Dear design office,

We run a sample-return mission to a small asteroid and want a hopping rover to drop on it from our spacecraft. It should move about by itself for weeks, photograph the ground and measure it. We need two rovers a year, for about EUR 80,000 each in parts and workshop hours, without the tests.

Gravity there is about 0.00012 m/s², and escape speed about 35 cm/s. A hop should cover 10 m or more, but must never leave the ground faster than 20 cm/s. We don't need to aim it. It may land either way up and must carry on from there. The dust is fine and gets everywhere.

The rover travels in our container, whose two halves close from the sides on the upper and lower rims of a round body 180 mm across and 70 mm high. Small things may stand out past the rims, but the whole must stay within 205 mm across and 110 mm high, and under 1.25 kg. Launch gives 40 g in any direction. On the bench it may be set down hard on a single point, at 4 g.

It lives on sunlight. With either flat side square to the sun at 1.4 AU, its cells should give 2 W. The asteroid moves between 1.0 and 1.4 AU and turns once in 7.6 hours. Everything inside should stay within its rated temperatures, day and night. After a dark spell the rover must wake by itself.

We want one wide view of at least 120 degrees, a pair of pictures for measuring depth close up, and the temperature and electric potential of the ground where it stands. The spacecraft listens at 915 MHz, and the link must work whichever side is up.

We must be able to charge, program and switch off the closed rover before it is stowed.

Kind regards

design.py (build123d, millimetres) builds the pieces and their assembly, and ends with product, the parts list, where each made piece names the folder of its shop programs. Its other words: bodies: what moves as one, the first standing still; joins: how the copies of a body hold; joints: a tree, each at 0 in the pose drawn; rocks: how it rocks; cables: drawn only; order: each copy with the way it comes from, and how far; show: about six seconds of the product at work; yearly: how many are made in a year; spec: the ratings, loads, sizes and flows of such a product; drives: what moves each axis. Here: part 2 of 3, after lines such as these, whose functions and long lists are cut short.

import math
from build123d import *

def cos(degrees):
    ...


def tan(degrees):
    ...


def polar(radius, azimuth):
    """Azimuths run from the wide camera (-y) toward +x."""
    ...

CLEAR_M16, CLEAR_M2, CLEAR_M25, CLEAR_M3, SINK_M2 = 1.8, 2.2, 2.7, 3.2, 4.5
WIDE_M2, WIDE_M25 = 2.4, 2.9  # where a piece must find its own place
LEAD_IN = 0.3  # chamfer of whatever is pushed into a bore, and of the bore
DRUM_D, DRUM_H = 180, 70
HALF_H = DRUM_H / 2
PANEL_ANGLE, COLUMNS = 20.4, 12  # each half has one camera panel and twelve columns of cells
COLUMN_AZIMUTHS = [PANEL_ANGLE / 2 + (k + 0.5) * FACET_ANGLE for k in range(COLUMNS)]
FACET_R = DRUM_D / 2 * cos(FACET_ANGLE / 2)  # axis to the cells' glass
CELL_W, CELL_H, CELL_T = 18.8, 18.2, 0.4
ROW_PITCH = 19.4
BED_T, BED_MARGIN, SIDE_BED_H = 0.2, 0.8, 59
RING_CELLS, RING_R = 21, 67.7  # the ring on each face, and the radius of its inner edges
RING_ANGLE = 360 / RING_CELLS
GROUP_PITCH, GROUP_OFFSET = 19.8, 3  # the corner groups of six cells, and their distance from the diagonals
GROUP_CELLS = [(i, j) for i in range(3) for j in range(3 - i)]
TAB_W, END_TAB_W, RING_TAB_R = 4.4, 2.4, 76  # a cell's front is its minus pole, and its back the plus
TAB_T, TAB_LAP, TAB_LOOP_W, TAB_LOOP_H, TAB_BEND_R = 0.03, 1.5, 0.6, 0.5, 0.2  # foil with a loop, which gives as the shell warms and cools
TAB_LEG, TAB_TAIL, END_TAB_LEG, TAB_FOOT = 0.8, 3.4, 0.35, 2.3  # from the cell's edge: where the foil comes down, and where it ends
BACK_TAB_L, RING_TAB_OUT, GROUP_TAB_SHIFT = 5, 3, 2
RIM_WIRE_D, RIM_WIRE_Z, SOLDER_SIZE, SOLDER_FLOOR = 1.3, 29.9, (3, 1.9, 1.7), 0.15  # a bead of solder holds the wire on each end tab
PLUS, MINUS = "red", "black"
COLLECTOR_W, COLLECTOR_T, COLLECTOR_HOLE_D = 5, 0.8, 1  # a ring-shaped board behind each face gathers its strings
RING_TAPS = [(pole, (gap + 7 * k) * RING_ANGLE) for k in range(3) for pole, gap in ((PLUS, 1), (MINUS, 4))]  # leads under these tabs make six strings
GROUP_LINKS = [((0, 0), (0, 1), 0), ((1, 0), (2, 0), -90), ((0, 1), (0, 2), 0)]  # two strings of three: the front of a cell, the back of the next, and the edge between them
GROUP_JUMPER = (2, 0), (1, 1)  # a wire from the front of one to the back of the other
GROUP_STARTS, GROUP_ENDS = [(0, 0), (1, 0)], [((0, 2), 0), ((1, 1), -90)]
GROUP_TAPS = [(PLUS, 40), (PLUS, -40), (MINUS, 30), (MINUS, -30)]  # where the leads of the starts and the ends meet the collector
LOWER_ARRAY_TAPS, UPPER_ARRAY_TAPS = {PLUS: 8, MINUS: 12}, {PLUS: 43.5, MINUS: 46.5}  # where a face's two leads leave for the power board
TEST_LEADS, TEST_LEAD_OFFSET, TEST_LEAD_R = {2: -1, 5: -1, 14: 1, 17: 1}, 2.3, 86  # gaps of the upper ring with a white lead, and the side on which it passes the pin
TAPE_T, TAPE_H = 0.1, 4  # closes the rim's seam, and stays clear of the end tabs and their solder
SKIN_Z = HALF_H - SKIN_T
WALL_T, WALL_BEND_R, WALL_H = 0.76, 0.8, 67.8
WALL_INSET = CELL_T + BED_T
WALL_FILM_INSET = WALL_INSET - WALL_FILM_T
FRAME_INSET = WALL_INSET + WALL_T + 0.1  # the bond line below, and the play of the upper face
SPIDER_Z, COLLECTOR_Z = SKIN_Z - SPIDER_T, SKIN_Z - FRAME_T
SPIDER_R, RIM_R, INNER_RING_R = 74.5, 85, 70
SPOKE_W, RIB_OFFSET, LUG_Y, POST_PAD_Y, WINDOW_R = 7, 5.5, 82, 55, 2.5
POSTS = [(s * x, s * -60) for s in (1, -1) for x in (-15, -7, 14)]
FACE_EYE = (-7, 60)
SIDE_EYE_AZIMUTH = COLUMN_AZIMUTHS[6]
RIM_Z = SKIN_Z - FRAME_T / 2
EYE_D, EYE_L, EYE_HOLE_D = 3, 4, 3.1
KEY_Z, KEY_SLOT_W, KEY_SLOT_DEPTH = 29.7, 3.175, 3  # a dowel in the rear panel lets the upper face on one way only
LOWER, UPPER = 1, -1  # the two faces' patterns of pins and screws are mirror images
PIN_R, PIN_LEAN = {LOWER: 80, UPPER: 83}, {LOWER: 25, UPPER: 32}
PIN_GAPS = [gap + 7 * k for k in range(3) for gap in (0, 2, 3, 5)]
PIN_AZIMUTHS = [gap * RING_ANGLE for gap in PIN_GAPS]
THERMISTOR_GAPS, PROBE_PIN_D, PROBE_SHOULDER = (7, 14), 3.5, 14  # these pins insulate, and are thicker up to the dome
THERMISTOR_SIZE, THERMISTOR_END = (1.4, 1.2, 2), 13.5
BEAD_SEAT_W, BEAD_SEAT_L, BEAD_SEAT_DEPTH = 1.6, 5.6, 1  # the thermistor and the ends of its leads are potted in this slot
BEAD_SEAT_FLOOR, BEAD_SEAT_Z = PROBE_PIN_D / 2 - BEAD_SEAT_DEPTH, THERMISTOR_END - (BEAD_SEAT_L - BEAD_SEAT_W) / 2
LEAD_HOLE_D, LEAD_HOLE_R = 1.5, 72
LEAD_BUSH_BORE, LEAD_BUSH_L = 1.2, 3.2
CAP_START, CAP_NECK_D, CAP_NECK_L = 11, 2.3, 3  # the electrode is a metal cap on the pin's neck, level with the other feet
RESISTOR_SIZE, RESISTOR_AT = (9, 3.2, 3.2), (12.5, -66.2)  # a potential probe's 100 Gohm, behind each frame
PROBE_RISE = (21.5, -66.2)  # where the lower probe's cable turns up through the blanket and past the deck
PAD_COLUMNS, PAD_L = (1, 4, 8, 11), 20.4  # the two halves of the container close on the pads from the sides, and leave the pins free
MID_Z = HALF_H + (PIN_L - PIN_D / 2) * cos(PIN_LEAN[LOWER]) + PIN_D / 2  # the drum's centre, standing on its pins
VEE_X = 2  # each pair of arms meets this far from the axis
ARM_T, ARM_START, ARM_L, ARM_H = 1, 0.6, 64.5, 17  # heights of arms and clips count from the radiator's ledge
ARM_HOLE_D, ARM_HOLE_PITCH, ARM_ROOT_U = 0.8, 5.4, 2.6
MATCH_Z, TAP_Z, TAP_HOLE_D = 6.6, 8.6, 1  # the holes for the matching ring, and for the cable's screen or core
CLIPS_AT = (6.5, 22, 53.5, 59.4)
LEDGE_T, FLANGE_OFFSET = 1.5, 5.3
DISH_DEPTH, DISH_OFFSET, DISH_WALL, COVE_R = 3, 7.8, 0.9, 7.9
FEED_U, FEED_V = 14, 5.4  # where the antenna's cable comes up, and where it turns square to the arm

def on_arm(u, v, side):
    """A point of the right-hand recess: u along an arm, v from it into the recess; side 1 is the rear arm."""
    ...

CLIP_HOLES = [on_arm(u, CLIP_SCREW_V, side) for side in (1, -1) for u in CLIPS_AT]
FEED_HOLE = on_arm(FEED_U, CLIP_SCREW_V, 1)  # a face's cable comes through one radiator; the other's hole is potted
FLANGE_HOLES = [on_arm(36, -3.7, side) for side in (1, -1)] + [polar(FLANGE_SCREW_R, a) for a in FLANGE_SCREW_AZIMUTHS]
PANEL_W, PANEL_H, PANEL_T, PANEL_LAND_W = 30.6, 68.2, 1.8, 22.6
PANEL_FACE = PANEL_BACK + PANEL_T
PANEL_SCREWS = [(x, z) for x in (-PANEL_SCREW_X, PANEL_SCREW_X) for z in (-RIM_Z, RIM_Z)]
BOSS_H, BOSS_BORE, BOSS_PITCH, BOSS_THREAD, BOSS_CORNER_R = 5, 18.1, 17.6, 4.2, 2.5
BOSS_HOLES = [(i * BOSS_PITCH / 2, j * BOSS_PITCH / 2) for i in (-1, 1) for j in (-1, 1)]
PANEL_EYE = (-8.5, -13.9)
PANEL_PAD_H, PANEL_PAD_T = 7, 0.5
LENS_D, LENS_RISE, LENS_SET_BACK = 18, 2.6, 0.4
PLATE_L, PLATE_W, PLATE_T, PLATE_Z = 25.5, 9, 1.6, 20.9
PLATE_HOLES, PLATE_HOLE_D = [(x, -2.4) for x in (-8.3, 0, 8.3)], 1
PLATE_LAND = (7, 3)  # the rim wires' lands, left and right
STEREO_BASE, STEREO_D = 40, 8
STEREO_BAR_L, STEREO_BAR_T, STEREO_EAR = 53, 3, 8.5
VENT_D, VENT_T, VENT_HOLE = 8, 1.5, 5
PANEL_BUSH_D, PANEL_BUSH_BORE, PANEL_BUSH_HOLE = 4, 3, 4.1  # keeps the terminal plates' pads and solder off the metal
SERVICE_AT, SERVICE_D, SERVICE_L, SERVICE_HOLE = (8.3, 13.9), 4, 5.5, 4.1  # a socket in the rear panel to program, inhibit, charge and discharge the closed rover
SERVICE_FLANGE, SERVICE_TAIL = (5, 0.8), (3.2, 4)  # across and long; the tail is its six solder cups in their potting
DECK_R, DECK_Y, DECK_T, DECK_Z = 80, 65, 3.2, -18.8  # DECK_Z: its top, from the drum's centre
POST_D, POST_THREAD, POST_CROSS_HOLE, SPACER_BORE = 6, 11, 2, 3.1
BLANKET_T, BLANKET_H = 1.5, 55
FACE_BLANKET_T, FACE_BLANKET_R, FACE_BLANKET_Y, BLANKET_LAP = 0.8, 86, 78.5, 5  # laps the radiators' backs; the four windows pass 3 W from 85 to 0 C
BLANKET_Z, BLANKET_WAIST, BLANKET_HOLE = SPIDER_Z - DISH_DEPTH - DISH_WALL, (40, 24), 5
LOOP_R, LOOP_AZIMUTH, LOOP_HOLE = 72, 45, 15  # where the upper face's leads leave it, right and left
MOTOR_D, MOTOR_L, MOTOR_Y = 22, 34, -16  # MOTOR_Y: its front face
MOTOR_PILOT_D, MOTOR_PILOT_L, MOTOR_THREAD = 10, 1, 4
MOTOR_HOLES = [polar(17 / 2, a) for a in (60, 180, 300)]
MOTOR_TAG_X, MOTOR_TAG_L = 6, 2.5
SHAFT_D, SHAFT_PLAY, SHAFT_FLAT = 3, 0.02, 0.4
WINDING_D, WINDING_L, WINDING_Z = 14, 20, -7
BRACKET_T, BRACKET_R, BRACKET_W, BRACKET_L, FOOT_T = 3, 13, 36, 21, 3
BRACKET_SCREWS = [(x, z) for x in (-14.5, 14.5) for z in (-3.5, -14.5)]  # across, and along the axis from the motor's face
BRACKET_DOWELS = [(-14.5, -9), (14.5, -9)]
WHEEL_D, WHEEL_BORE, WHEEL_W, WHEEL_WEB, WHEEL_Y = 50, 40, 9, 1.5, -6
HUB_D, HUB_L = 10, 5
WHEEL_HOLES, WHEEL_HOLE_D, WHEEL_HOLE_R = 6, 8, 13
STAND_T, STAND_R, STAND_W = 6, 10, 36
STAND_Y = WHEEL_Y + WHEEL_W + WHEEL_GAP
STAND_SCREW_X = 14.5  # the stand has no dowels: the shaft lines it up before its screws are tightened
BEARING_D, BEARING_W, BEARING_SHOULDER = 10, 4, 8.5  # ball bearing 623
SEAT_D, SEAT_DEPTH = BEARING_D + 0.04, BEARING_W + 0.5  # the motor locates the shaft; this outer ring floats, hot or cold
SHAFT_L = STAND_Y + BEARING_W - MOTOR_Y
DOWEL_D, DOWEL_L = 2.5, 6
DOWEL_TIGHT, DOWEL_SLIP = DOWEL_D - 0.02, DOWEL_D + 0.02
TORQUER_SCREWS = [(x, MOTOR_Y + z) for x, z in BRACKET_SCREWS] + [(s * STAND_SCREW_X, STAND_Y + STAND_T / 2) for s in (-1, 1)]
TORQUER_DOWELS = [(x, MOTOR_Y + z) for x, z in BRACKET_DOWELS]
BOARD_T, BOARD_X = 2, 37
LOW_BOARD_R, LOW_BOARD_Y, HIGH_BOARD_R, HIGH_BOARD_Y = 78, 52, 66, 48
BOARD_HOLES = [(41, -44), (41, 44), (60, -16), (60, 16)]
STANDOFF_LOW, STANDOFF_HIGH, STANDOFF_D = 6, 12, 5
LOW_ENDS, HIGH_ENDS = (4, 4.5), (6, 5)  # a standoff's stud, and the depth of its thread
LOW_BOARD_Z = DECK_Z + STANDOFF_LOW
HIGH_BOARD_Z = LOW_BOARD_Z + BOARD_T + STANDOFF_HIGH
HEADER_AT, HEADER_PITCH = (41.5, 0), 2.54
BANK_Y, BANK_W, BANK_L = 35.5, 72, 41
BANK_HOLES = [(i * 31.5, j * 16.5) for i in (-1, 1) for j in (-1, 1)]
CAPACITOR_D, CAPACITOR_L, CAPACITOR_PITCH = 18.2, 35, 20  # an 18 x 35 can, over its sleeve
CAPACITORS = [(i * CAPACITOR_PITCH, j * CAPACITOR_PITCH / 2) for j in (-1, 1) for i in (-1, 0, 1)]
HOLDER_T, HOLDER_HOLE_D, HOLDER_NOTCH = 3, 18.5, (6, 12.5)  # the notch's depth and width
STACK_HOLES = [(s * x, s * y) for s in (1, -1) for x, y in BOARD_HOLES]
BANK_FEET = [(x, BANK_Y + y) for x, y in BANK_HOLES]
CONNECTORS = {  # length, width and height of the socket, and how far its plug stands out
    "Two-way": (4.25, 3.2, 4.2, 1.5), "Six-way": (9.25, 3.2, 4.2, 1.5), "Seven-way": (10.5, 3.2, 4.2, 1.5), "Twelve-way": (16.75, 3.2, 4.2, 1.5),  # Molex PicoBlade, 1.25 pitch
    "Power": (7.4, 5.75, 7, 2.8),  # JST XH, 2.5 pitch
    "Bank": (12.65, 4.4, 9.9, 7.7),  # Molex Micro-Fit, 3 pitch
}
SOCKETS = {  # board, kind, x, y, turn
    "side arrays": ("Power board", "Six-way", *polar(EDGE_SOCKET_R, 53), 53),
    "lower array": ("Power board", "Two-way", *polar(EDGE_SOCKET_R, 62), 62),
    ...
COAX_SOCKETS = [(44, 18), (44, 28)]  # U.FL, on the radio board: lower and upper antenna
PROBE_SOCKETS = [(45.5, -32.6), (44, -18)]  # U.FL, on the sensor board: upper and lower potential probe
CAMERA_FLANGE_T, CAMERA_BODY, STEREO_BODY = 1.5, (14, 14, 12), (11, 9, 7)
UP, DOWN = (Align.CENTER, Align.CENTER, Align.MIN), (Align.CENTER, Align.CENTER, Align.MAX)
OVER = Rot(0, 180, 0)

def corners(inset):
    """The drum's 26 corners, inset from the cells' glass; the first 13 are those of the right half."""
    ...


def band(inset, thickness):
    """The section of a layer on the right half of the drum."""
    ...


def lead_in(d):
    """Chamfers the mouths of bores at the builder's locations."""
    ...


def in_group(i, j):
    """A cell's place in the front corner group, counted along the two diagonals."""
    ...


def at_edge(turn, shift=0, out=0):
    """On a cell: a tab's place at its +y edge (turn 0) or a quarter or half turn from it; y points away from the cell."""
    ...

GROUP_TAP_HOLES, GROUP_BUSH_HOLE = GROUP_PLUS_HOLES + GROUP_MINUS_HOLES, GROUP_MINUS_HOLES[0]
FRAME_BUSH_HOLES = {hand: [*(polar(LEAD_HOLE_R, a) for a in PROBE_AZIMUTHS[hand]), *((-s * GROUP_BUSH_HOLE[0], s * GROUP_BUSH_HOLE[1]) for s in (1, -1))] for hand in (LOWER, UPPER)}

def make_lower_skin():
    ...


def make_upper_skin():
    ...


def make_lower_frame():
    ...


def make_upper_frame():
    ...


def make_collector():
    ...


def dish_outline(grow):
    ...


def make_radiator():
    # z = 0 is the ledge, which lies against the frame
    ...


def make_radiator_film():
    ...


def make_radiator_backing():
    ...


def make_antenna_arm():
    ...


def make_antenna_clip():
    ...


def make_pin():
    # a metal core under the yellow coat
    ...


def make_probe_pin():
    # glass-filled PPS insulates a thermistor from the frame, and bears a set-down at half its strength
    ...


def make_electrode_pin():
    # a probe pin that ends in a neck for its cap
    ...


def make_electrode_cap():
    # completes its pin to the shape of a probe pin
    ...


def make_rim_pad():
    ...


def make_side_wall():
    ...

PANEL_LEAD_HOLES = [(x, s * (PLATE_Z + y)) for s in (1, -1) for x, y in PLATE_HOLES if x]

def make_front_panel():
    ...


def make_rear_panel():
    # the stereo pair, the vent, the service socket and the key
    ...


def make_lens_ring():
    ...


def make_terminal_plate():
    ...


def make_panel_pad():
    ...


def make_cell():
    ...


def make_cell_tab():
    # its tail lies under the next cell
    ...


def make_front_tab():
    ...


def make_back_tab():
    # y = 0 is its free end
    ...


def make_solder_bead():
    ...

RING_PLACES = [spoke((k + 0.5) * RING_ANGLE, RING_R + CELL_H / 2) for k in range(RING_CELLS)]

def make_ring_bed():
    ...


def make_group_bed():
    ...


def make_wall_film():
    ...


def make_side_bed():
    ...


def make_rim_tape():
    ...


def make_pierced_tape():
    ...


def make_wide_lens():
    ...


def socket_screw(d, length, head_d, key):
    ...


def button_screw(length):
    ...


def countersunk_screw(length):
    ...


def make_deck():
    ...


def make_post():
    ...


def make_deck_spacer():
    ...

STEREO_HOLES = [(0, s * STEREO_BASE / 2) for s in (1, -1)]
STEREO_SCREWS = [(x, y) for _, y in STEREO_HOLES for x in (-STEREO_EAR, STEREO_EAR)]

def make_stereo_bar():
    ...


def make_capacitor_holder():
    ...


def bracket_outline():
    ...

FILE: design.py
def make_motor_bracket():
    # z = 0 is the motor's seat
    outline = bracket_outline()
    with BuildPart() as bracket:
        extrude(outline, BRACKET_T)
        with Locations((0, DECK_Z, BRACKET_T)):
            Box(BRACKET_W, FOOT_T, BRACKET_L, align=(Align.CENTER, Align.MIN, Align.MAX))
        with Locations(Plane.XY.rotated((180, 0, 0))):
            CounterSinkHole(MOTOR_PILOT_D / 2, MOTOR_PILOT_D / 2 + LEAD_IN, BRACKET_T, 90)
        with Locations(*[(x, y, BRACKET_T) for x, y in MOTOR_HOLES]):
            CounterSinkHole(CLEAR_M2 / 2, SINK_M2 / 2, BRACKET_T, 90)
        for holes, d in ((BRACKET_SCREWS, CLEAR_M25), (BRACKET_DOWELS, DOWEL_SLIP)):
            with Locations(*[Location((x, DECK_Z, z), (-90, 0, 0)) for x, z in holes]):
                Cylinder(d / 2, FOOT_T, align=UP, mode=Mode.SUBTRACT)
        with Locations(*[Location((x, DECK_Z, z), (90, 0, 0)) for x, z in BRACKET_DOWELS]):
            lead_in(DOWEL_SLIP)
    return bracket.part


def stand_outline():
    with BuildSketch() as sketch:
        Circle(STAND_R)
        Rectangle(2 * STAND_R, -DECK_Z, align=(Align.CENTER, Align.MAX))
        with Locations((0, DECK_Z)):
            Rectangle(STAND_W, FOOT_T, align=(Align.CENTER, Align.MIN))
        fillet([v for v in sketch.vertices() if abs(v.Y - DECK_Z - FOOT_T) < 0.01 and abs(v.X) < STAND_R + 1], 2)
    return sketch.sketch


def make_bearing_stand():
    # z = 0 faces the wheel
    outline = stand_outline()
    with BuildPart() as stand:
        extrude(outline, STAND_T, dir=(0, 0, -1))
        CounterSinkHole(SEAT_D / 2, SEAT_D / 2 + LEAD_IN, SEAT_DEPTH, 90)
        Hole(BEARING_SHOULDER / 2, STAND_T)
        with Locations(*[Location((s * STAND_SCREW_X, DECK_Z, -STAND_T / 2), (-90, 0, 0)) for s in (-1, 1)]):
            Cylinder(WIDE_M25 / 2, FOOT_T, align=UP, mode=Mode.SUBTRACT)
    return stand.part


def make_flywheel():
    # z = 0 is the back of the web
    with BuildPart() as wheel:
        Cylinder(WHEEL_D / 2, WHEEL_W, align=UP)
        Cylinder(HUB_D / 2, HUB_L, align=DOWN)
        chamfer([e for e in wheel.edges().filter_by(GeomType.CIRCLE) if e.radius > HUB_D or e.center().Z < -1], LEAD_IN)
        with Locations((0, 0, WHEEL_WEB)):
            Cylinder(WHEEL_BORE / 2, WHEEL_W, align=UP, mode=Mode.SUBTRACT)
        chamfer(wheel.edges().group_by(Axis.Z)[-1].sort_by(SortBy.RADIUS)[0], LEAD_IN)
        with Locations(Location((0, 0, -HUB_L), (180, 0, 0))):
            CounterSinkHole(SHAFT_D / 2, SHAFT_D / 2 + LEAD_IN, HUB_L + WHEEL_WEB, 90)
        with PolarLocations(WHEEL_HOLE_R, WHEEL_HOLES):
            Cylinder(WHEEL_HOLE_D / 2, WHEEL_WEB, align=UP, mode=Mode.SUBTRACT)
        with Locations(Location((0, 0, -HUB_L / 2), (-90, 0, 0))):
            Cylinder(3 / 2, HUB_D, align=UP, mode=Mode.SUBTRACT)  # M3
    return wheel.part


def make_motor():
    with BuildPart() as motor:
        Cylinder(MOTOR_D / 2, MOTOR_L, align=DOWN)
        Cylinder(MOTOR_PILOT_D / 2 - 0.02, MOTOR_PILOT_L, align=UP)
        chamfer(motor.edges().group_by(Axis.Z)[0] + motor.edges().group_by(Axis.Z)[-1], 0.3)
        with Locations((0, 0, MOTOR_PILOT_L)):
            Hole(SHAFT_D / 2 + 0.03, MOTOR_L - 2)
        with Locations((0, 0, WINDING_Z + 0.1)):
            Cylinder(WINDING_D / 2 + 0.3, WINDING_L + 0.2, align=DOWN, mode=Mode.SUBTRACT)
        with Locations(*MOTOR_HOLES):
            Hole(2 / 2, MOTOR_THREAD)  # M2
        with Locations((-MOTOR_TAG_X, 0, -MOTOR_L), (MOTOR_TAG_X, 0, -MOTOR_L)):
            Box(0.4, 2, MOTOR_TAG_L, align=DOWN)
    return motor.part


def make_motor_shaft():
    with BuildPart() as shaft:
        Cylinder((SHAFT_D - SHAFT_PLAY) / 2, MOTOR_L - 3.1, align=DOWN)
        Cylinder((SHAFT_D - SHAFT_PLAY) / 2, SHAFT_L, align=UP)
        chamfer(shaft.edges().group_by(Axis.Z)[-1], 0.3)
        with Locations((0, 0, WINDING_Z)):
            Cylinder(WINDING_D / 2, WINDING_L, align=DOWN)
        with Locations((0, SHAFT_D / 2, WHEEL_Y - HUB_L / 2 - MOTOR_Y)):
            Box(SHAFT_D, 2 * SHAFT_FLAT, HUB_L - 1, mode=Mode.SUBTRACT)
    return shaft.part


def make_set_screw():
    with BuildPart() as screw:  # ISO 4026 M3 x 4
        Cylinder(1.5, 4, align=DOWN)
        chamfer(screw.edges().group_by(Axis.Z)[0], 0.36)
        with BuildSketch():
            RegularPolygon(0.75, 6, major_radius=False)
        extrude(amount=-1.6, mode=Mode.SUBTRACT)
    return screw.part


def bearing_ring(bore, outside):
    with BuildPart() as ring:
        Cylinder(outside / 2, BEARING_W, align=UP)
        Cylinder(bore / 2, BEARING_W, align=UP, mode=Mode.SUBTRACT)
    return ring.part


def make_dowel():
    with BuildPart() as dowel:
        Cylinder(DOWEL_D / 2, DOWEL_L, align=UP)
        chamfer(dowel.edges().filter_by(GeomType.CIRCLE), 0.1 * DOWEL_D)
    return dowel.part


# ================================================================ inside: boards
def segment_outline(radius, half_length):
    with BuildSketch() as sketch:
        Circle(radius)
        with Locations((BOARD_X, 0)):
            Rectangle(radius, 2 * half_length, align=(Align.MIN, Align.CENTER), mode=Mode.INTERSECT)
        fillet([v for v in sketch.vertices() if abs(v.Y) > 1], 2)
    return sketch.sketch


def bank_outline():
    with BuildSketch() as sketch:
        RectangleRounded(BANK_W, BANK_L, 2)
    return sketch.sketch


def bare_board(outline, holes):
    with BuildPart() as board:
        extrude(outline, BOARD_T, dir=(0, 0, 1))
        with Locations(*holes):
            Cylinder(CLEAR_M25 / 2, BOARD_T, align=UP, mode=Mode.SUBTRACT)
    return board.part


def make_power_board():
    return bare_board(segment_outline(LOW_BOARD_R, LOW_BOARD_Y), BOARD_HOLES)


def make_computer_board():
    return bare_board(segment_outline(LOW_BOARD_R, LOW_BOARD_Y), BOARD_HOLES)


def make_sensor_board():
    return bare_board(segment_outline(HIGH_BOARD_R, HIGH_BOARD_Y), BOARD_HOLES)


def make_radio_board():
    return bare_board(segment_outline(HIGH_BOARD_R, HIGH_BOARD_Y), BOARD_HOLES)


def make_capacitor_board():
    return bare_board(bank_outline(), BANK_HOLES)


# ================================================================ bought: electrics, optics and hardware
def standoff(length, stud, depth):
    with BuildPart() as part:  # hexagon, M2.5
        Cylinder(2.95, length, align=UP)
        chamfer(part.edges().filter_by(GeomType.CIRCLE), 0.4)
        with BuildSketch():
            RegularPolygon(STANDOFF_D / 2, 6, major_radius=False, rotation=30)
        extrude(amount=length, mode=Mode.INTERSECT)
        with Locations((0, 0, length)):
            Hole(1.25, depth)
        Cylinder(0.96, 0.68, align=DOWN)
        with Locations((0, 0, -0.68)):
            Cylinder(1.25, stud - 0.68, align=DOWN)
        chamfer(part.edges().group_by(Axis.Z)[0], 0.27)
    return part.part


def make_bank_spacer():
    with BuildPart() as spacer:
        Cylinder(STANDOFF_D / 2, STANDOFF_HIGH, align=UP)
        chamfer(spacer.edges().filter_by(GeomType.CIRCLE), 0.2)
        Cylinder(CLEAR_M25 / 2, STANDOFF_HIGH, align=UP, mode=Mode.SUBTRACT)
    return spacer.part


def connector_socket(kind):
    length, width, height, _ = CONNECTORS[kind]
    with BuildPart() as socket:
        Box(length, width, height, align=UP)
        with Locations((0, 0, 1)):
            Box(length - 1, width - 1, height, align=UP, mode=Mode.SUBTRACT)
        with Locations((0, -width / 2, 2)):  # keyway
            Box(1.2, 1.2, height, align=UP, mode=Mode.SUBTRACT)
    return socket.part


def connector_plug(kind):
    length, width, height, proud = CONNECTORS[kind]
    with BuildPart() as plug:
        with Locations((0, 0, 1)):
            Box(length - 1, width - 0.96, height - 1, align=UP)
        with Locations((0, 0.4 - width / 2, 2.1)):  # key
            Box(1, 0.8, height - 2.1, align=UP)
        with Locations((0, 0, height)):
            Box(length, width, proud, align=UP)
    return plug.part


def make_coax_socket():
    with BuildPart() as socket:  # U.FL
        Box(2.6, 2.6, 0.35, align=UP)
        Cylinder(1, 1.25, align=UP)
    return socket.part


def make_coax_plug():
    with BuildPart() as plug:
        with Locations((0, 0, 0.45)):
            Cylinder(1.4, 2, align=UP)
        with Locations((0, 0, 1.8)):
            Box(3.5, 1.4, 1.3, align=(Align.MAX, Align.CENTER, Align.CENTER))
        Cylinder(0.99, 1.25, align=UP, mode=Mode.SUBTRACT)
    return plug.part


def make_stack_socket():
    with BuildPart() as socket:  # 2 x 5, 2.54 pitch
        Box(5, 5 * HEADER_PITCH, 8.5, align=UP)
        with Locations((0, 0, 8.5)):
            with GridLocations(HEADER_PITCH, HEADER_PITCH, 2, 5):
                Box(0.9, 0.9, 6.5, align=DOWN, mode=Mode.SUBTRACT)
    return socket.part


def make_stack_header():
    with BuildPart() as header:
        Box(2 * HEADER_PITCH, 5 * HEADER_PITCH, HEADER_PITCH, align=DOWN)
        with GridLocations(HEADER_PITCH, HEADER_PITCH, 2, 5):
            Box(0.64, 0.64, HEADER_PITCH + 6, align=DOWN)
    return header.part


def make_capacitor():
    with BuildPart() as can:
        Cylinder(CAPACITOR_D / 2, CAPACITOR_L, align=UP)
        fillet(can.edges().filter_by(GeomType.CIRCLE), 0.8)
    return can.part


def make_wide_camera():
    # z = 0 is the front of its flange
    with BuildPart() as camera:
        Cylinder(LENS_D / 2, BOSS_H + PANEL_T - LENS_SET_BACK, align=UP)
        with BuildSketch():
            RectangleRounded(PANEL_LAND_W, PANEL_LAND_W, BOSS_CORNER_R)
            with Locations(*BOSS_HOLES):
                Circle(CLEAR_M2 / 2, mode=Mode.SUBTRACT)
        extrude(amount=-CAMERA_FLANGE_T)
        with BuildSketch(Plane.XY.offset(-CAMERA_FLANGE_T)):
            RectangleRounded(*CAMERA_BODY[:2], 3)
        extrude(amount=-CAMERA_BODY[2])
    return camera.part


def make_stereo_camera():
    with BuildPart() as camera:
        Cylinder(STEREO_D / 2, STEREO_BAR_T + BOSS_H + PANEL_T - 0.3, align=UP)
        fillet(camera.edges().group_by(Axis.Z)[-1], 0.8)
        with BuildSketch():
            RectangleRounded(2 * STEREO_EAR + 5, STEREO_BODY[1], 1.5)
            with Locations((-STEREO_EAR, 0), (STEREO_EAR, 0)):
                Circle(CLEAR_M2 / 2, mode=Mode.SUBTRACT)
        extrude(amount=-CAMERA_FLANGE_T)
        with Locations((0, 0, -CAMERA_FLANGE_T)):
            Box(*STEREO_BODY, align=DOWN)
    return camera.part


def make_photodiode():
    with BuildPart() as eye:
        Cylinder(EYE_D / 2, EYE_L, align=DOWN)
        fillet(eye.edges().group_by(Axis.Z)[-1], 0.4)
    return eye.part


def make_thermistor():
    # lies on the floor of a probe pin's slot, under the dome
    with BuildPart() as bead:
        with Locations((0, BEAD_SEAT_FLOOR, THERMISTOR_END)):
            Box(*THERMISTOR_SIZE, align=(Align.CENTER, Align.MIN, Align.MAX))
    return bead.part


def make_probe_resistor():
    with BuildPart() as resistor:
        Box(*RESISTOR_SIZE, align=DOWN)
    return resistor.part


def tube(outside, bore, length):
    with BuildPart() as bush:
        Cylinder(outside / 2, length, align=DOWN)
        Hole(bore / 2, length)
    return bush.part


def make_lead_bush():
    return tube(LEAD_HOLE_D - 0.04, LEAD_BUSH_BORE, LEAD_BUSH_L)


def make_panel_bush():
    return tube(PANEL_BUSH_D, PANEL_BUSH_BORE, PANEL_T)


def make_service_socket():
    # goes in from behind, already wired, up to its flange
    with BuildPart() as socket:
        Cylinder(SERVICE_D / 2, SERVICE_L, align=DOWN)
        chamfer(socket.edges().group_by(Axis.Z)[-1], LEAD_IN)
        for z, (d, length) in ((-PANEL_T, SERVICE_FLANGE), (-SERVICE_L, SERVICE_TAIL)):
            with Locations((0, 0, z)):
                Cylinder(d / 2, length, align=DOWN)
        Hole(SERVICE_D / 2 - 0.5, 1)
        with PolarLocations(0.9, 6, angular_range=300):  # the gap between the contacts is its key
            Hole(0.2, 3.5)
    return socket.part


def make_vent():
    with BuildPart() as vent:
        Cylinder(VENT_D / 2, VENT_T, align=DOWN)
    return vent.part


def make_blanket():
    with BuildPart() as blanket:
        with BuildSketch():
            Polygon(*band(WALL_INSET + WALL_T, BLANKET_T), align=None)
        extrude(amount=BLANKET_H / 2, both=True)
    return blanket.part


def make_face_blanket():
    window = dish_outline(DISH_WALL - BLANKET_LAP)
    leads = [FACE_EYE, PROBE_RISE, polar(RIM_R - 4, SIDE_EYE_AZIMUTH), *(polar(LEAD_HOLE_R, gap * RING_ANGLE) for gap in THERMISTOR_GAPS), *(polar(RING_TAB_R, a) for a in LOWER_ARRAY_TAPS.values())]
    with BuildPart() as blanket:
        with BuildSketch():
            Circle(FACE_BLANKET_R)
            Rectangle(DRUM_D, 2 * FACE_BLANKET_Y, mode=Mode.INTERSECT)
            with PolarLocations(0, 2):
                add(window, mode=Mode.SUBTRACT)
            RectangleRounded(*BLANKET_WAIST, WINDOW_R, mode=Mode.SUBTRACT)  # clears the wheel and the antenna's cable
            for holes, d in ((POSTS, POST_D + 0.6), (leads, BLANKET_HOLE), ([polar(LOOP_R, s * LOOP_AZIMUTH) for s in (1, -1)], LOOP_HOLE)):
                with Locations(*holes):
                    Circle(d / 2, mode=Mode.SUBTRACT)
        extrude(amount=FACE_BLANKET_T)
    return blanket.part


# ================================================================ places
CENTRE = Pos(0, 0, MID_Z)
FACES = [CENTRE * OVER, CENTRE]  # lower, upper: z points out of the face
HALVES = [Rot(0, 0, 0), Rot(0, 0, 180)]  # right, left
FRONT, REAR = [CENTRE * half * Pos(0, -PANEL_FACE, 0) * Rot(90, 0, 0) for half in HALVES]
CELL_Z = HALF_H + BED_T
RADIATORS = [face * half * Pos(0, 0, SPIDER_Z) for face in FACES for half in HALVES]
ARM_LINES = [Pos(VEE_X, 0) * Rot(0, 0, 45 * side) for side in (1, -1)]
PINS = [CENTRE * Rot(0, 0, a) * turn * Pos(0, -PIN_R[hand], HALF_H) * Rot(PIN_LEAN[hand], 0, 0) for hand, turn in ((LOWER, OVER), (UPPER, Rot(0, 0, 0))) for a in PIN_AZIMUTHS]
FACETS = [CENTRE * half * Rot(0, 0, a) * Pos(0, -FACET_R, 0) * Rot(90, 0, 0) for half in HALVES for a in COLUMN_AZIMUTHS]  # z = 0 on the glass, y up
FACE_CELLS = RING_PLACES + [half * in_group(i, j) for half in HALVES for i, j in GROUP_CELLS]
CELLS = [face * Pos(0, 0, CELL_Z) * place for face in FACES for place in FACE_CELLS] + [facet * Pos(0, row * ROW_PITCH, -CELL_T) for facet in FACETS for row in (-1, 0, 1)]
THERMISTOR_PINS = [k for k, gap in enumerate(2 * PIN_GAPS) if gap in THERMISTOR_GAPS]  # among PINS
ELECTRODE_PINS = [0, len(PIN_GAPS)]  # lower, upper
PADS = [CENTRE * half * Rot(0, 0, COLUMN_AZIMUTHS[k]) * turn * Pos(0, WALL_FILM_INSET - TAPE_T - FACET_R, HALF_H) for turn in (OVER, Rot(0, 0, 0)) for half in HALVES for k in PAD_COLUMNS]
CLIPS = [place * line * Pos(u, 0) * Rot(0, 0, turn) * Rot(90, 0, 0) for place in RADIATORS for line, turn in zip(ARM_LINES, (-90, 90)) for u in CLIPS_AT]
FLANGE_SCREWS = [place * Pos(x, y, -LEDGE_T) * OVER for place in RADIATORS for x, y in FLANGE_HOLES]
WALLS = [CENTRE, CENTRE * OVER]  # right, left
SIDE_EYES = [wall * Rot(0, 0, SIDE_EYE_AZIMUTH) * Pos(0, FRAME_INSET - FACET_R, -RIM_Z) * Rot(90, 0, 0) for wall in WALLS]
EYES = [CENTRE * Pos(*FACE_EYE, -HALF_H) * OVER, SIDE_EYES[0], CENTRE * Pos(*FACE_EYE, HALF_H), SIDE_EYES[1], FRONT * Pos(*PANEL_EYE), REAR * Pos(*PANEL_EYE)]
BOSS_BACK = Pos(0, 0, -PANEL_T - BOSS_H)
FRAMES = [CENTRE * Pos(0, 0, -SKIN_Z), CENTRE * Pos(0, 0, SKIN_Z) * OVER]
FEED_RADIATORS = [0, 3]  # among RADIATORS: the left one of each face
LEAD_BUSHES = [  # what each is bonded in, and where
    *((f"{title} frame-1", frame * Pos(x, y) * OVER) for title, frame, hand in zip(("Lower", "Upper"), FRAMES, (LOWER, UPPER)) for x, y in FRAME_BUSH_HOLES[hand]),
    *((f"Radiator-{k + 1}", RADIATORS[k] * Pos(*FEED_HOLE, 0.3)) for k in FEED_RADIATORS),
]
PLATES = [FRONT * half * Pos(0, PLATE_Z) for half in HALVES]
DECK = CENTRE * Pos(0, 0, DECK_Z)
BOARDS = {
    "Power board": CENTRE * Pos(0, 0, LOW_BOARD_Z), "Sensor board": CENTRE * Pos(0, 0, HIGH_BOARD_Z),
    "Computer board": CENTRE * HALVES[1] * Pos(0, 0, LOW_BOARD_Z), "Radio board": CENTRE * HALVES[1] * Pos(0, 0, HIGH_BOARD_Z),
    "Capacitor board": CENTRE * Pos(0, BANK_Y, LOW_BOARD_Z),
}
SOCKET_PLACES = {name: BOARDS[board] * Pos(x, y, BOARD_T) * Rot(0, 0, turn) for name, (board, kind, x, y, turn) in SOCKETS.items()}
SOCKETS_OF = {kind: [name for name in SOCKETS if SOCKETS[name][1] == kind] for kind in CONNECTORS}
COAX_PLACES = [BOARDS["Radio board"] * Pos(x, y, BOARD_T) * Rot(0, 0, turn) for (x, y), turn in zip(COAX_SOCKETS, (0, -90))] + [BOARDS["Sensor board"] * Pos(x, y, BOARD_T) * Rot(0, 0, turn) for (x, y), turn in zip(PROBE_SOCKETS, (90, 0))]
RESISTORS = [CENTRE * Pos(*RESISTOR_AT, -SPIDER_Z) * Rot(180, 0, 0), CENTRE * Pos(*RESISTOR_AT, SPIDER_Z)]  # lower, upper


def group_cell(face, half, cell):
    return face * len(FACE_CELLS) + RING_CELLS + half * len(GROUP_CELLS) + GROUP_CELLS.index(cell)


def ring_sense(face, k):
    """1 where a ring cell's front tab points to the next cell, and -1 to the one before: always toward a minus lead."""
    return (1 if (k - 1) % 7 < 3 else -1) if face else -ring_sense(1, RING_CELLS - 1 - k)


def column_end(cell, turn, out):
    """The edge of a column's last cell; tab and solder stand aside."""
    beside_eye = any(((CELLS[cell] * at_edge(turn)).position - eye.position).length < 2 * EYE_D for eye in SIDE_EYES)
    return at_edge(turn, (EYE_D + 1) * beside_eye, out)


# Tabs: the number of their cell among CELLS, their place on it, and for a cell tab the next cell
RING = [(face * len(FACE_CELLS) + k, ring_sense(face, k)) for face in (0, 1) for k in range(RING_CELLS)]
GROUPS = [(face, half) for face in (0, 1) for half in (0, 1)]
COLUMN_FEET = range(2 * len(FACE_CELLS), len(CELLS), 3)
RING_TAB_SHIFT = RING_R + CELL_H / 2 - RING_TAB_R * cos(RING_ANGLE / 2)
CELL_TABS = [*((group_cell(*group, cell), at_edge(turn), group_cell(*group, following)) for group in GROUPS for cell, following, turn in GROUP_LINKS),
             *((k, at_edge(0), k + 1) for foot in COLUMN_FEET for k in (foot, foot + 1))]
FRONT_TABS = [*((k, at_edge(-90 * sense, -sense * RING_TAB_SHIFT)) for k, sense in RING),
              *((group_cell(*group, cell), at_edge(turn, GROUP_TAB_SHIFT)) for group in GROUPS for cell, turn in (*GROUP_ENDS, (GROUP_JUMPER[0], 0))),
              *((foot + 2, column_end(foot + 2, 0, 0)) for foot in COLUMN_FEET)]
BACK_TABS = [*((k, at_edge(90 * sense, sense * RING_TAB_SHIFT, RING_TAB_OUT)) for k, sense in RING),
             *((group_cell(*group, GROUP_JUMPER[1]), at_edge(0, 0, TAB_FOOT)) for group in GROUPS),
             *((foot, column_end(foot, 180, TAB_FOOT)) for foot in COLUMN_FEET)]
RIM_WIRE_OUT = RIM_WIRE_Z - ROW_PITCH - CELL_H / 2
PLATE_WIRE_RISE = PLATE_W / 2 + RIM_WIRE_D / 2 - PLATE_LAND[1]
PLATE_WIRE_ANGLE = math.degrees(math.atan2(PLATE_WIRE_RISE, PLATE_L / 2 - PLATE_LAND[0]))
RIM_BEADS = [CELLS[cell] * column_end(cell, turn, RIM_WIRE_OUT) * Pos(0, 0, z) for foot in COLUMN_FEET for cell, turn, z in ((foot, 180, 0), (foot + 2, 0, TAB_T))]
PLATE_BEADS = [plate * Pos(side * PLATE_LAND[0], PLATE_LAND[1], PLATE_T) * Rot(0, 0, side * PLATE_WIRE_ANGLE) for plate in PLATES for side in (1, -1)]


def on_axis(y):
    """On the torquer's axis: z along +y, y up."""
    return CENTRE * Pos(0, y, 0) * Rot(0, 0, 180) * Rot(90, 0, 0)

STAND = on_axis(STAND_Y) * OVER


if __name__ == "__main__":
    radiator, arm, clip, pin, pad, wall = make_radiator(), make_antenna_arm(), make_antenna_clip(), make_pin(), make_rim_pad(), make_side_wall()
    cell, ring_bed, group_bed, side_bed, collector = make_cell(), make_ring_bed(), make_group_bed(), make_side_bed(), make_collector()
    cell_tab, front_tab, back_tab, bead = make_cell_tab(), make_front_tab(), make_back_tab(), make_solder_bead()
    film, face_blanket, probe_pin, panel_bush = make_radiator_film(), make_face_blanket(), make_probe_pin(), make_panel_bush()
    backing, wall_film = make_radiator_backing(), make_wall_film()
    electrode_pin, electrode_cap, resistor = make_electrode_pin(), make_electrode_cap(), make_probe_resistor()
    plate, panel_pad, rim_tape, pierced_tape, blanket = make_terminal_plate(), make_panel_pad(), make_rim_tape(), make_pierced_tape(), make_blanket()
    post, spacer, dowel, capacitor = make_post(), make_deck_spacer(), make_dowel(), make_capacitor()
    eye, thermistor, stereo_camera, bush = make_photodiode(), make_thermistor(), make_stereo_camera(), make_lead_bush()
    low_standoff, high_standoff, bank_spacer = standoff(STANDOFF_LOW, *LOW_ENDS), standoff(STANDOFF_HIGH, *HIGH_ENDS), make_bank_spacer()
    sockets, plugs = {kind: connector_socket(kind) for kind in CONNECTORS}, {kind: connector_plug(kind) for kind in CONNECTORS}
    coax_socket, coax_plug, stack_socket, stack_header = make_coax_socket(), make_coax_plug(), make_stack_socket(), make_stack_header()
    m16x4, m2x4, m2x5, m2x6 = socket_screw(1.6, 4, 3, 1.5), *[socket_screw(2, length, 3.8, 1.5) for length in (4, 5, 6)]
    m25x6, m25x20 = [socket_screw(2.5, length, 4.5, 2) for length in (6, 20)]
    m3x10, m3x25, sunk_m2x6 = button_screw(10), button_screw(25), countersunk_screw(6)
    assembly = Compound(children=[
        FRAMES[0] * make_lower_frame(),  # Lower frame-1
        FRAMES[1] * make_upper_frame(),  # Upper frame-1
        CENTRE * Pos(0, 0, -HALF_H) * make_lower_skin(),  # Lower skin-1
        CENTRE * Pos(0, 0, SKIN_Z) * make_upper_skin(),  # Upper skin-1
        *[face * Pos(0, 0, HALF_H) * ring_bed for face in FACES],  # Ring bed
        *[face * half * Pos(0, 0, HALF_H) * group_bed for face in FACES for half in HALVES],  # Group bed
        *[place * cell for place in CELLS],  # Cell
        *[CELLS[k] * edge * cell_tab for k, edge, _ in CELL_TABS],  # Cell tab
        *[CELLS[k] * edge * front_tab for k, edge in FRONT_TABS],  # Front tab
        *[CELLS[k] * edge * back_tab for k, edge in BACK_TABS],  # Back tab
        *[place * bead for place in RIM_BEADS + PLATE_BEADS],  # Solder bead
        *[CENTRE * Pos(0, 0, z) * collector for z in (-COLLECTOR_Z, COLLECTOR_Z - COLLECTOR_T)],  # Collector
        *[place * radiator for place in RADIATORS],  # Radiator
        *[place * m2x4 for place in FLANGE_SCREWS],  # Radiator screw
        *[place * film for place in RADIATORS],  # Radiator film
        *[place * Pos(0, 0, -DISH_DEPTH - DISH_WALL) * backing for place in RADIATORS],  # Radiator backing
        *[CENTRE * Pos(0, 0, z) * face_blanket for z in (-BLANKET_Z, BLANKET_Z - FACE_BLANKET_T)],  # Face blanket
        *[place * clip for place in CLIPS],  # Antenna clip
        *[place * Pos(x, y, -LEDGE_T) * OVER * m16x4 for place in RADIATORS for x, y in CLIP_HOLES],  # Clip screw
        *[place * line * Rot(90, 0, 0) * Pos(0, 0, -ARM_T / 2) * arm for place in RADIATORS for line in ARM_LINES],  # Antenna arm
        *[place * pin for k, place in enumerate(PINS) if k not in THERMISTOR_PINS + ELECTRODE_PINS],  # Pin
        *[PINS[k] * probe_pin for k in THERMISTOR_PINS],  # Probe pin
        *[PINS[k] * electrode_pin for k in ELECTRODE_PINS],  # Electrode pin
        *[PINS[k] * electrode_cap for k in ELECTRODE_PINS],  # Electrode cap
        *[place * resistor for place in RESISTORS],  # Probe resistor
        *[PINS[k] * thermistor for k in THERMISTOR_PINS],  # Thermistor
        *[place * eye for place in EYES],  # Photodiode
        *[place * bush for _, place in LEAD_BUSHES],  # Lead bush
        DECK * make_deck(),  # Deck-1
        *[CENTRE * Pos(x, y, -SPIDER_Z) * spacer for x, y in POSTS],  # Deck spacer
        *[DECK * Pos(x, y) * post for x, y in POSTS],  # Post
        *[CENTRE * Pos(x, y, -HALF_H) * OVER * m3x25 for x, y in POSTS],  # Lower face screw
        *[CENTRE * Pos(x, y, HALF_H) * m3x10 for x, y in POSTS],  # Upper face screw
        on_axis(MOTOR_Y) * make_motor_bracket(),  # Motor bracket-1
        on_axis(MOTOR_Y) * make_motor(),  # Motor-1
        on_axis(MOTOR_Y) * make_motor_shaft(),  # Motor shaft-1
        *[on_axis(MOTOR_Y + BRACKET_T) * Pos(x, y) * sunk_m2x6 for x, y in MOTOR_HOLES],  # Motor screw
        on_axis(WHEEL_Y) * make_flywheel(),  # Flywheel-1
        CENTRE * Pos(0, WHEEL_Y - HUB_L / 2, SHAFT_D / 2 - SHAFT_FLAT + 4) * make_set_screw(),  # Set screw-1
        STAND * make_bearing_stand(),  # Bearing stand-1
        STAND * Pos(0, 0, -BEARING_W) * bearing_ring(5.6, BEARING_D),  # Bearing outer ring-1
        STAND * Pos(0, 0, -BEARING_W) * bearing_ring(SHAFT_D, 5.2),  # Bearing inner ring-1
        *[DECK * Pos(x, y, -DECK_T) * dowel for x, y in TORQUER_DOWELS],  # Dowel
        REAR * Pos(0, KEY_Z, -DOWEL_L) * dowel,  # Dowel-3
        *[DECK * Pos(x, y, FOOT_T) * m25x6 for x, y in TORQUER_SCREWS],  # Torquer screw
        *[DECK * Pos(x, y) * low_standoff for x, y in STACK_HOLES + BANK_FEET],  # Low standoff
        *[CENTRE * Pos(x, y, LOW_BOARD_Z + BOARD_T) * high_standoff for x, y in STACK_HOLES],  # High standoff
        *[CENTRE * Pos(x, y, HIGH_BOARD_Z + BOARD_T) * m25x6 for x, y in STACK_HOLES],  # Board screw
        *[CENTRE * Pos(x, y, LOW_BOARD_Z + BOARD_T) * bank_spacer for x, y in BANK_FEET],  # Bank spacer
        *[CENTRE * Pos(x, y, HIGH_BOARD_Z + HOLDER_T) * m25x20 for x, y in BANK_FEET],  # Bank screw
        BOARDS["Power board"] * make_power_board(),  # Power board-1
        BOARDS["Sensor board"] * make_sensor_board(),  # Sensor board-1
        BOARDS["Computer board"] * make_computer_board(),  # Computer board-1
        BOARDS["Radio board"] * make_radio_board(),  # Radio board-1
        BOARDS["Capacitor board"] * make_capacitor_board(),  # Capacitor board-1
        *[BOARDS["Capacitor board"] * Pos(x, y, BOARD_T) * capacitor for x, y in CAPACITORS],  # Capacitor
        CENTRE * Pos(0, BANK_Y, HIGH_BOARD_Z) * make_capacitor_holder(),  # Capacitor holder-1
        *[BOARDS[board] * Pos(*HEADER_AT, BOARD_T) * stack_socket for board in ("Power board", "Computer board")],  # Stack socket
        *[BOARDS[board] * Pos(*HEADER_AT) * stack_header for board in ("Sensor board", "Radio board")],  # Stack header
        *[SOCKET_PLACES[name] * sockets["Two-way"] for name in SOCKETS_OF["Two-way"]],  # Two-way socket
        *[SOCKET_PLACES[name] * plugs["Two-way"] for name in SOCKETS_OF["Two-way"]],  # Two-way plug
        *[SOCKET_PLACES[name] * sockets["Six-way"] for name in SOCKETS_OF["Six-way"]],  # Six-way socket
        *[SOCKET_PLACES[name] * plugs["Six-way"] for name in SOCKETS_OF["Six-way"]],  # Six-way plug
        SOCKET_PLACES["service"] * sockets["Seven-way"],  # Seven-way socket-1
        SOCKET_PLACES["service"] * plugs["Seven-way"],  # Seven-way plug-1
        *[SOCKET_PLACES[name] * sockets["Twelve-way"] for name in SOCKETS_OF["Twelve-way"]],  # Twelve-way socket
        *[SOCKET_PLACES[name] * plugs["Twelve-way"] for name in SOCKETS_OF["Twelve-way"]],  # Twelve-way plug
        *[SOCKET_PLACES[name] * sockets["Power"] for name in SOCKETS_OF["Power"]],  # Power socket
        *[SOCKET_PLACES[name] * plugs["Power"] for name in SOCKETS_OF["Power"]],  # Power plug
        *[SOCKET_PLACES[name] * sockets["Bank"] for name in SOCKETS_OF["Bank"]],  # Bank socket
        *[SOCKET_PLACES[name] * plugs["Bank"] for name in SOCKETS_OF["Bank"]],  # Bank plug
        *[place * coax_socket for place in COAX_PLACES],  # Coax socket
        *[place * coax_plug for place in COAX_PLACES],  # Coax plug
        *[place * wall for place in WALLS],  # Side wall
        *[place * wall_film for place in WALLS],  # Wall film
        *[CENTRE * half * blanket for half in HALVES],  # Blanket
        *[CENTRE * half * side_bed for half in HALVES],  # Side bed
        FRONT * make_front_panel(),  # Front panel-1
        FRONT * make_lens_ring(),  # Lens ring-1
        FRONT * BOSS_BACK * make_wide_camera(),  # Wide camera-1
        FRONT * Pos(0, 0, -LENS_SET_BACK) * make_wide_lens(),  # Wide lens-1
        *[FRONT * BOSS_BACK * Pos(x, y, -CAMERA_FLANGE_T) * OVER * m2x5 for x, y in BOSS_HOLES],  # Wide camera screw
        *[place * plate for place in PLATES],  # Terminal plate
        *[FRONT * Pos(x, y) * panel_bush for x, y in PANEL_LEAD_HOLES],  # Panel bush
        REAR * make_rear_panel(),  # Rear panel-1
        REAR * Pos(0, 0, -PANEL_T) * make_vent(),  # Vent-1
        REAR * Pos(*SERVICE_AT) * make_service_socket(),  # Service socket-1
        REAR * BOSS_BACK * make_stereo_bar(),  # Stereo bar-1
        *[REAR * BOSS_BACK * Pos(x, y, -STEREO_BAR_T) * OVER * m2x6 for x, y in BOSS_HOLES],  # Bar screw
        *[REAR * BOSS_BACK * Pos(x, y, -STEREO_BAR_T) * stereo_camera for x, y in STEREO_HOLES],  # Stereo camera
        *[REAR * BOSS_BACK * Pos(x, y, -STEREO_BAR_T - CAMERA_FLANGE_T) * OVER * m2x4 for x, y in STEREO_SCREWS],  # Stereo camera screw
        *[panel * Pos(x, y) * sunk_m2x6 for panel in (FRONT, REAR) for x, y in PANEL_SCREWS],  # Panel screw
        *[panel * half * Pos(0, (PANEL_H - PANEL_PAD_H) / 2) * panel_pad for panel in (FRONT, REAR) for half in HALVES],  # Panel pad
        *[place * Pos(0, 0, -HALF_H) * pierced_tape for place in WALLS],  # Pierced tape
        *[place * Pos(0, 0, HALF_H - TAPE_H) * rim_tape for place in WALLS],  # Rim tape
        *[place * pad for place in PADS],  # Rim pad
    ])


# ================================================================ harness
# Supply, with no battery and no stop button:
#   arrays   44 strings of three or four cells, 2.3 V a cell, 29 mA at 1.4 AU (2 W from the sunlit ones) and 57 mA at 1 AU (0.75 A); rim wires and collectors gather them, and each side and face has a 1 A blocking diode on the power board
#   5 V      the capacitor bank, 60 F, behind a 4 A fuse; the power board's series regulator stops the charge when either row reaches 2.48 V, and then drops the arrays' spare voltage, whose heat the board's copper spreads; 2.5 A to the motor's regulator, 0.3 A to the cameras
#   3 V      a regulator on the power board for the motor bridge, which caps the wheel at 3,540 rpm whatever the software does
#   3.3 V    a regulator on the power board for the sensors and the bridge's gates, and one on the computer board for computer and radio, 0.2 A each
# Loads:
#   motor        a bridge of four MOSFETs with two gate drivers on the power board, whose comparator chops it at 2.5 A, driving or braking; red and black 0.35 mm2 to the "motor" plug; at a reset or low voltage the wheel coasts
#   cameras      computer board, one six-core cable each, off the data bus while they are unpowered; the twelve-core bus joins the two stacks
#   potential    on each face, one PTFE wire from the electrode to its 100 Gohm resistor, just inside the face; from there a coaxial cable, whose screen is the electrometer's guard, to its own input on the sensor board
#   antennas     the radio board's switch, one coaxial cable to each face, 915 MHz
#   service      six cores from a seven-way plug on the computer board to the rear panel; a plug there holds the computer in reset, and with it the motor off, until the rover is stowed
# Leads are laced to the posts, and staked with silicone to frames and boards and in the holes that they pass; lacing and staking are left out
# The upper face's leads are laced to its collector and hang from there in loops, long enough to stand it on edge at the front while they are plugged in, too short to reach the wheel
BEND = 3.5  # radius of each bend, in cable diameters
PAIR_D, WIRE_D, COAX_D, SERVICE_CABLE_D, POWER_D, CAMERA_CABLE_D, BUS_D = 0.7, 0.9, 1.1, 1.8, 1.3, 2, 3
SCREEN_D, DIELECTRIC_D, BARE_WIRE_D, BUS_Z = 0.9, 0.7, 0.3, 11
UNDER_DECK, PAST_DECK = -24.8, 83  # the height and the radius at which leads pass the deck
LID_Z, LID_COAX_Z = BLANKET_Z + PAIR_D / 2, 24.2  # the upper face's pairs lie on its blanket, and its coaxial cable under it
EYE_LOOP, THERMISTOR_LOOP, PROBE_LOOP = 75, 72, 68  # the azimuth at which each kind of lead turns back, which sets its loop's length


def lead(d, finish, through):
    return {"d": d, "finish": finish, "through": [["drum", [round(v, 2) for v in p], [round(v, 3) for v in w]] for p, w in through]}


def cable(d, colour, *route):
    """Straight runs between the route's points, with round bends."""
    points = [Vector(p) for p in route]
    ways = [(b - a).normalized() for a, b in zip(points, points[1:])]
    through = [(points[0], ways[0])]
    for corner, before, after in zip(points[1:], ways, ways[1:]):
        cut = BEND * d * tan(before.get_angle(after) / 2)
        through += [(corner - before * cut, before), (corner + after * cut, after)]
    through.append((points[-1], ways[-1]))
    return lead(d, f"{colour} plastic", through)


def hoop(d, finish, place, radius):
    """A ring about a place's z axis."""
    turns = [place * Rot(0, 0, a) for a in range(0, 361, 15)]
    return lead(d, finish, [(on(turn, 0, radius, 0), on(turn, -1, 0, 0) - place.position) for turn in turns])


def at(x, y, z):
    return Vector(x, y, MID_Z + z)


def around(radius, azimuth, z):
    return at(*polar(radius, azimuth), z)


def on(place, *point):
    return (place * Pos(*point)).position


def into(name, z, along=0):
    """The last two points of a lead: at height z over its plug, and on it."""
    end = on(SOCKET_PLACES[name], along, 0, sum(CONNECTORS[SOCKETS[name][1]][2:]))
    return [at(end.X, end.Y, z), end]


def rim_wires():
    lift = SOLDER_FLOOR + RIM_WIRE_D / 2
    off_glass, on_plate = CELL_T - lift, -PANEL_FACE - PLATE_T - lift
    for side in (1, -1):
        for up, colour in ((1, "#e6d35c"), (-1, "white")):
            edge = up * (PLATE_Z + PLATE_LAND[1] + PLATE_WIRE_RISE)
            first, last = [around(FACET_R - off_glass, side * a, up * RIM_WIRE_Z) for a in (COLUMN_AZIMUTHS[0], COLUMN_AZIMUTHS[-1])]
            rim = [at(side * x, y, up * RIM_WIRE_Z) for x, y in corners(off_glass)[: COLUMNS + 1]]
            land = at(side * PLATE_LAND[0], on_plate, up * (PLATE_Z + PLATE_LAND[1]))
            yield cable(RIM_WIRE_D, "white", land, at(side * PLATE_L / 2, on_plate, edge), rim[0] + (first - rim[0]) * 0.6, first)
            yield cable(RIM_WIRE_D, colour, first, *rim[1:-1], last)


def jumpers():
    """From tab to tab along the free edges of a corner group's cells."""
    lift = Pos(0, 0, CELL_Z + TAB_T + WIRE_D / 2)
    start, end = (in_group(*cell) for cell in GROUP_JUMPER)
    x, y = CELL_W / 2 + RIM_WIRE_OUT, CELL_H / 2 + RIM_WIRE_OUT
    for face in FACES:
        for half in HALVES:
            yield cable(WIRE_D, "#e88a9a", *[on(face * half * lift * cell, *point) for cell, point in ((start, (GROUP_TAB_SHIFT, y)), (end, (x, y - GROUP_PITCH)), (end, (x, y)), (end, (0, y)))])


def face_wires():
    """A lead from both ends of every string of a face to its collector: plus from a cell's back, minus from a front tab."""
    across = COLLECTOR_Z + WIRE_D / 2
    for face, up in zip(FACES, (-1, 1)):
        for pole, azimuth in RING_TAPS:
            yield cable(WIRE_D, pole, *[around(RING_TAB_R, azimuth, up * z) for z in (CELL_Z, COLLECTOR_Z)])
        for half in HALVES:
            for hole, (pole, azimuth) in zip(GROUP_TAP_HOLES, GROUP_TAPS):
                yield cable(WIRE_D, pole, *[on(face * half, *point) for point in ((*hole, CELL_Z), (*hole, across), (*polar(RING_TAB_R, azimuth), across))])


def test_leads():
    """White pigtails from four of the upper ring's tabs to the rim, with sealed ends, for measuring the cells under a lamp."""
    lift = Pos(0, 0, CELL_Z + TAB_T + WIRE_D / 2)
    for gap, side in TEST_LEADS.items():
        points = ((0, -RING_TAB_R), (side * TEST_LEAD_OFFSET, 1 - PIN_R[UPPER]), (side * TEST_LEAD_OFFSET, -TEST_LEAD_R))
        yield cable(WIRE_D, "white", *[on(CENTRE * Rot(0, 0, gap * RING_ANGLE) * lift, *point) for point in points])


def array_lead(azimuth, up, z):
    return [around(RING_TAB_R, azimuth, height) for height in (up * (COLLECTOR_Z - COLLECTOR_T), z)]


def hanging_loop(radius, azimuth, z, turn):
    return [around(radius, azimuth, z), around(77, turn, z), around(56, turn + 2, z)]


def sensor_loop(radius, start, end, z, along, turn):
    """Round the upper face on its blanket, down through it, and in a loop over the sensor board to the plug."""
    count = math.ceil(abs(end - start) / 12)
    ring = [around(radius, start + (end - start) * k / count, LID_Z) for k in range(1, count + 1)]
    return [*ring, *hanging_loop(radius, end, z, turn), *into("upper sensors", z, along)]


def electrodes():
    """The potential probes: a bare wire goes round the foot of each cap, and is soldered there."""
    outside = (PROBE_PIN_D + BARE_WIRE_D) / 2
    for k in ELECTRODE_PINS:
        ring = PINS[k] * Pos(0, 0, CAP_START + 1)
        yield cable(BARE_WIRE_D, "grey", on(PINS[k], 0, outside, CAP_START - 0.5), on(ring, 0, outside, 0))
        yield hoop(BARE_WIRE_D, "silver", ring, outside)


def potential_leads():
    """Only the short wire ahead of the resistor is at the ground's potential. Behind it, core and screen are at one voltage, and nothing leaks between them."""
    length, _, height = RESISTOR_SIZE
    side, z, (plug, lower_plug) = PROBE_PIN_D / 2 + PAIR_D / 2 + 0.05, SPIDER_Z - height / 2, COAX_PLACES[2:]
    for k, resistor, up in zip(ELECTRODE_PINS, RESISTORS, (-1, 1)):
        down = [on(PINS[k], 0, side, along) for along in (CAP_START - 0.5, 2.2)]
        yield cable(PAIR_D, "#57b84a", *down, *[around(LEAD_HOLE_R, 0, level) for level in (down[-1].Z - MID_Z, up * z)], *[on(resistor, x, 0, -height / 2) for x in (-length, -length / 2)])
    lower, upper = RESISTORS
    yield cable(COAX_D, "#b07a4a", on(lower, length / 2, 0, -height / 2), at(*PROBE_RISE, -z), at(PROBE_RISE[0], -68, HIGH_BOARD_Z + BOARD_T + 1.8), on(lower_plug, -13, 0, 1.8), on(lower_plug, -3.5, 0, 1.8))
    ring = [around(LEAD_HOLE_R, azimuth, BLANKET_Z + COAX_D / 2) for azimuth in (27, 35, FROM_FRONT)]
    yield cable(COAX_D, "#b07a4a", *[on(upper, x, 0, -height / 2) for x in (length / 2, length + 3)], *ring, *hanging_loop(LEAD_HOLE_R, FROM_FRONT, PROBE_LOOP_Z, PROBE_LOOP),
                on(plug, -8, 0, PROBE_LOOP_Z - HIGH_BOARD_Z - BOARD_T), on(plug, -8, 0, 1.8), on(plug, -3.5, 0, 1.8))


def probe(pin):
    """From a thermistor out of its slot, down the inner side of the pin, over the ring of cells and in through the face."""
    azimuth, side = PIN_AZIMUTHS[pin % len(PIN_GAPS)], PROBE_PIN_D / 2 + PAIR_D / 2 + 0.05
    points = ((BEAD_SEAT_FLOOR + THERMISTOR_SIZE[1] / 2, THERMISTOR_END - THERMISTOR_SIZE[2]), (side, BEAD_SEAT_Z - (BEAD_SEAT_L - BEAD_SEAT_W) / 2), (side, 2.2))
    down = [on(PINS[pin], 0, *point) for point in points]
    return [*down, *[around(LEAD_HOLE_R, azimuth, z) for z in (down[-1].Z - MID_Z, LID_Z if pin >= len(PIN_GAPS) else UNDER_DECK)]]


def antenna(k, z, *route):
    """A face's two vees are the halves of a bow-tie dipole, trimmed to tune at the noses. A ring of wire through the four roots is its
    hairpin match. Just above it the cable enters one vee's plated hole squarely, and its screen is soldered there; the core goes on
    inside its FEP dielectric, through that hole and across the gap, and is bared only in the other vee's hole."""
    radiator, radius = RADIATORS[FEED_RADIATORS[k]], math.hypot(*on_arm(ARM_ROOT_U, 0, 1))
    inside = [on(radiator, *point, TAP_Z) for point in (FEED_HOLE, on_arm(ARM_ROOT_U, FEED_V, 1))]
    faces = [on_arm(ARM_ROOT_U, v, 1) for v in (ARM_T / 2, -ARM_T / 2)]
    (near_in, near_out), (far_in, far_out) = ([on(radiator, side * x, y, TAP_Z) for x, y in faces] for side in (1, -1))
    yield cable(COAX_D, "#b07a4a", on(COAX_PLACES[k], -3.5, 0, 1.8), *route, on(radiator, *FEED_HOLE, abs(z) - SPIDER_Z), *inside, near_in)
    yield cable(SCREEN_D, "grey", near_in, near_out)
    yield cable(DIELECTRIC_D, "white", near_in, on(radiator, 0, sum(faces[0]), TAP_Z), far_out)
    yield cable(BARE_WIRE_D, "grey", far_out, far_in)
    yield hoop(BARE_WIRE_D, "silver", radiator * Pos(0, 0, MATCH_Z), radius)


def eye_lead(k, run):
    return [on(EYES[k], 0, 0, -EYE_L), on(EYES[k], 0, 0, -EYE_L - run)]


def past_deck(azimuth, z):
    return [around(PAST_DECK, azimuth, UNDER_DECK), around(PAST_DECK, azimuth, z)]


def plate_lead(x, up, y):
    z = up * (PLATE_Z + PLATE_HOLES[0][1])
    return [at(x, -PANEL_FACE, z), at(x, y, z)]


def behind_posts(side):
    return [around(77.8, side * 108, BUS_Z), around(77.8, side * 130, BUS_Z), at(side * 42, POSTS[-1][1] + (POST_D + BUS_D) / 2, BUS_Z)]


PLATE_X, PROBE_LOOP_Z = PLATE_HOLES[-1][0], 18
FROM_FRONT, FROM_REAR = LOOP_AZIMUTH - 1.5, LOOP_AZIMUTH + 1.5
CABLES = [
    *rim_wires(), *jumpers(), *face_wires(), *test_leads(), *electrodes(), *potential_leads(),
    cable(WIRE_D, MINUS, *plate_lead(PLATE_X, 1, -78), at(36, -68, 15), *into("side arrays", 11, -3.1)),
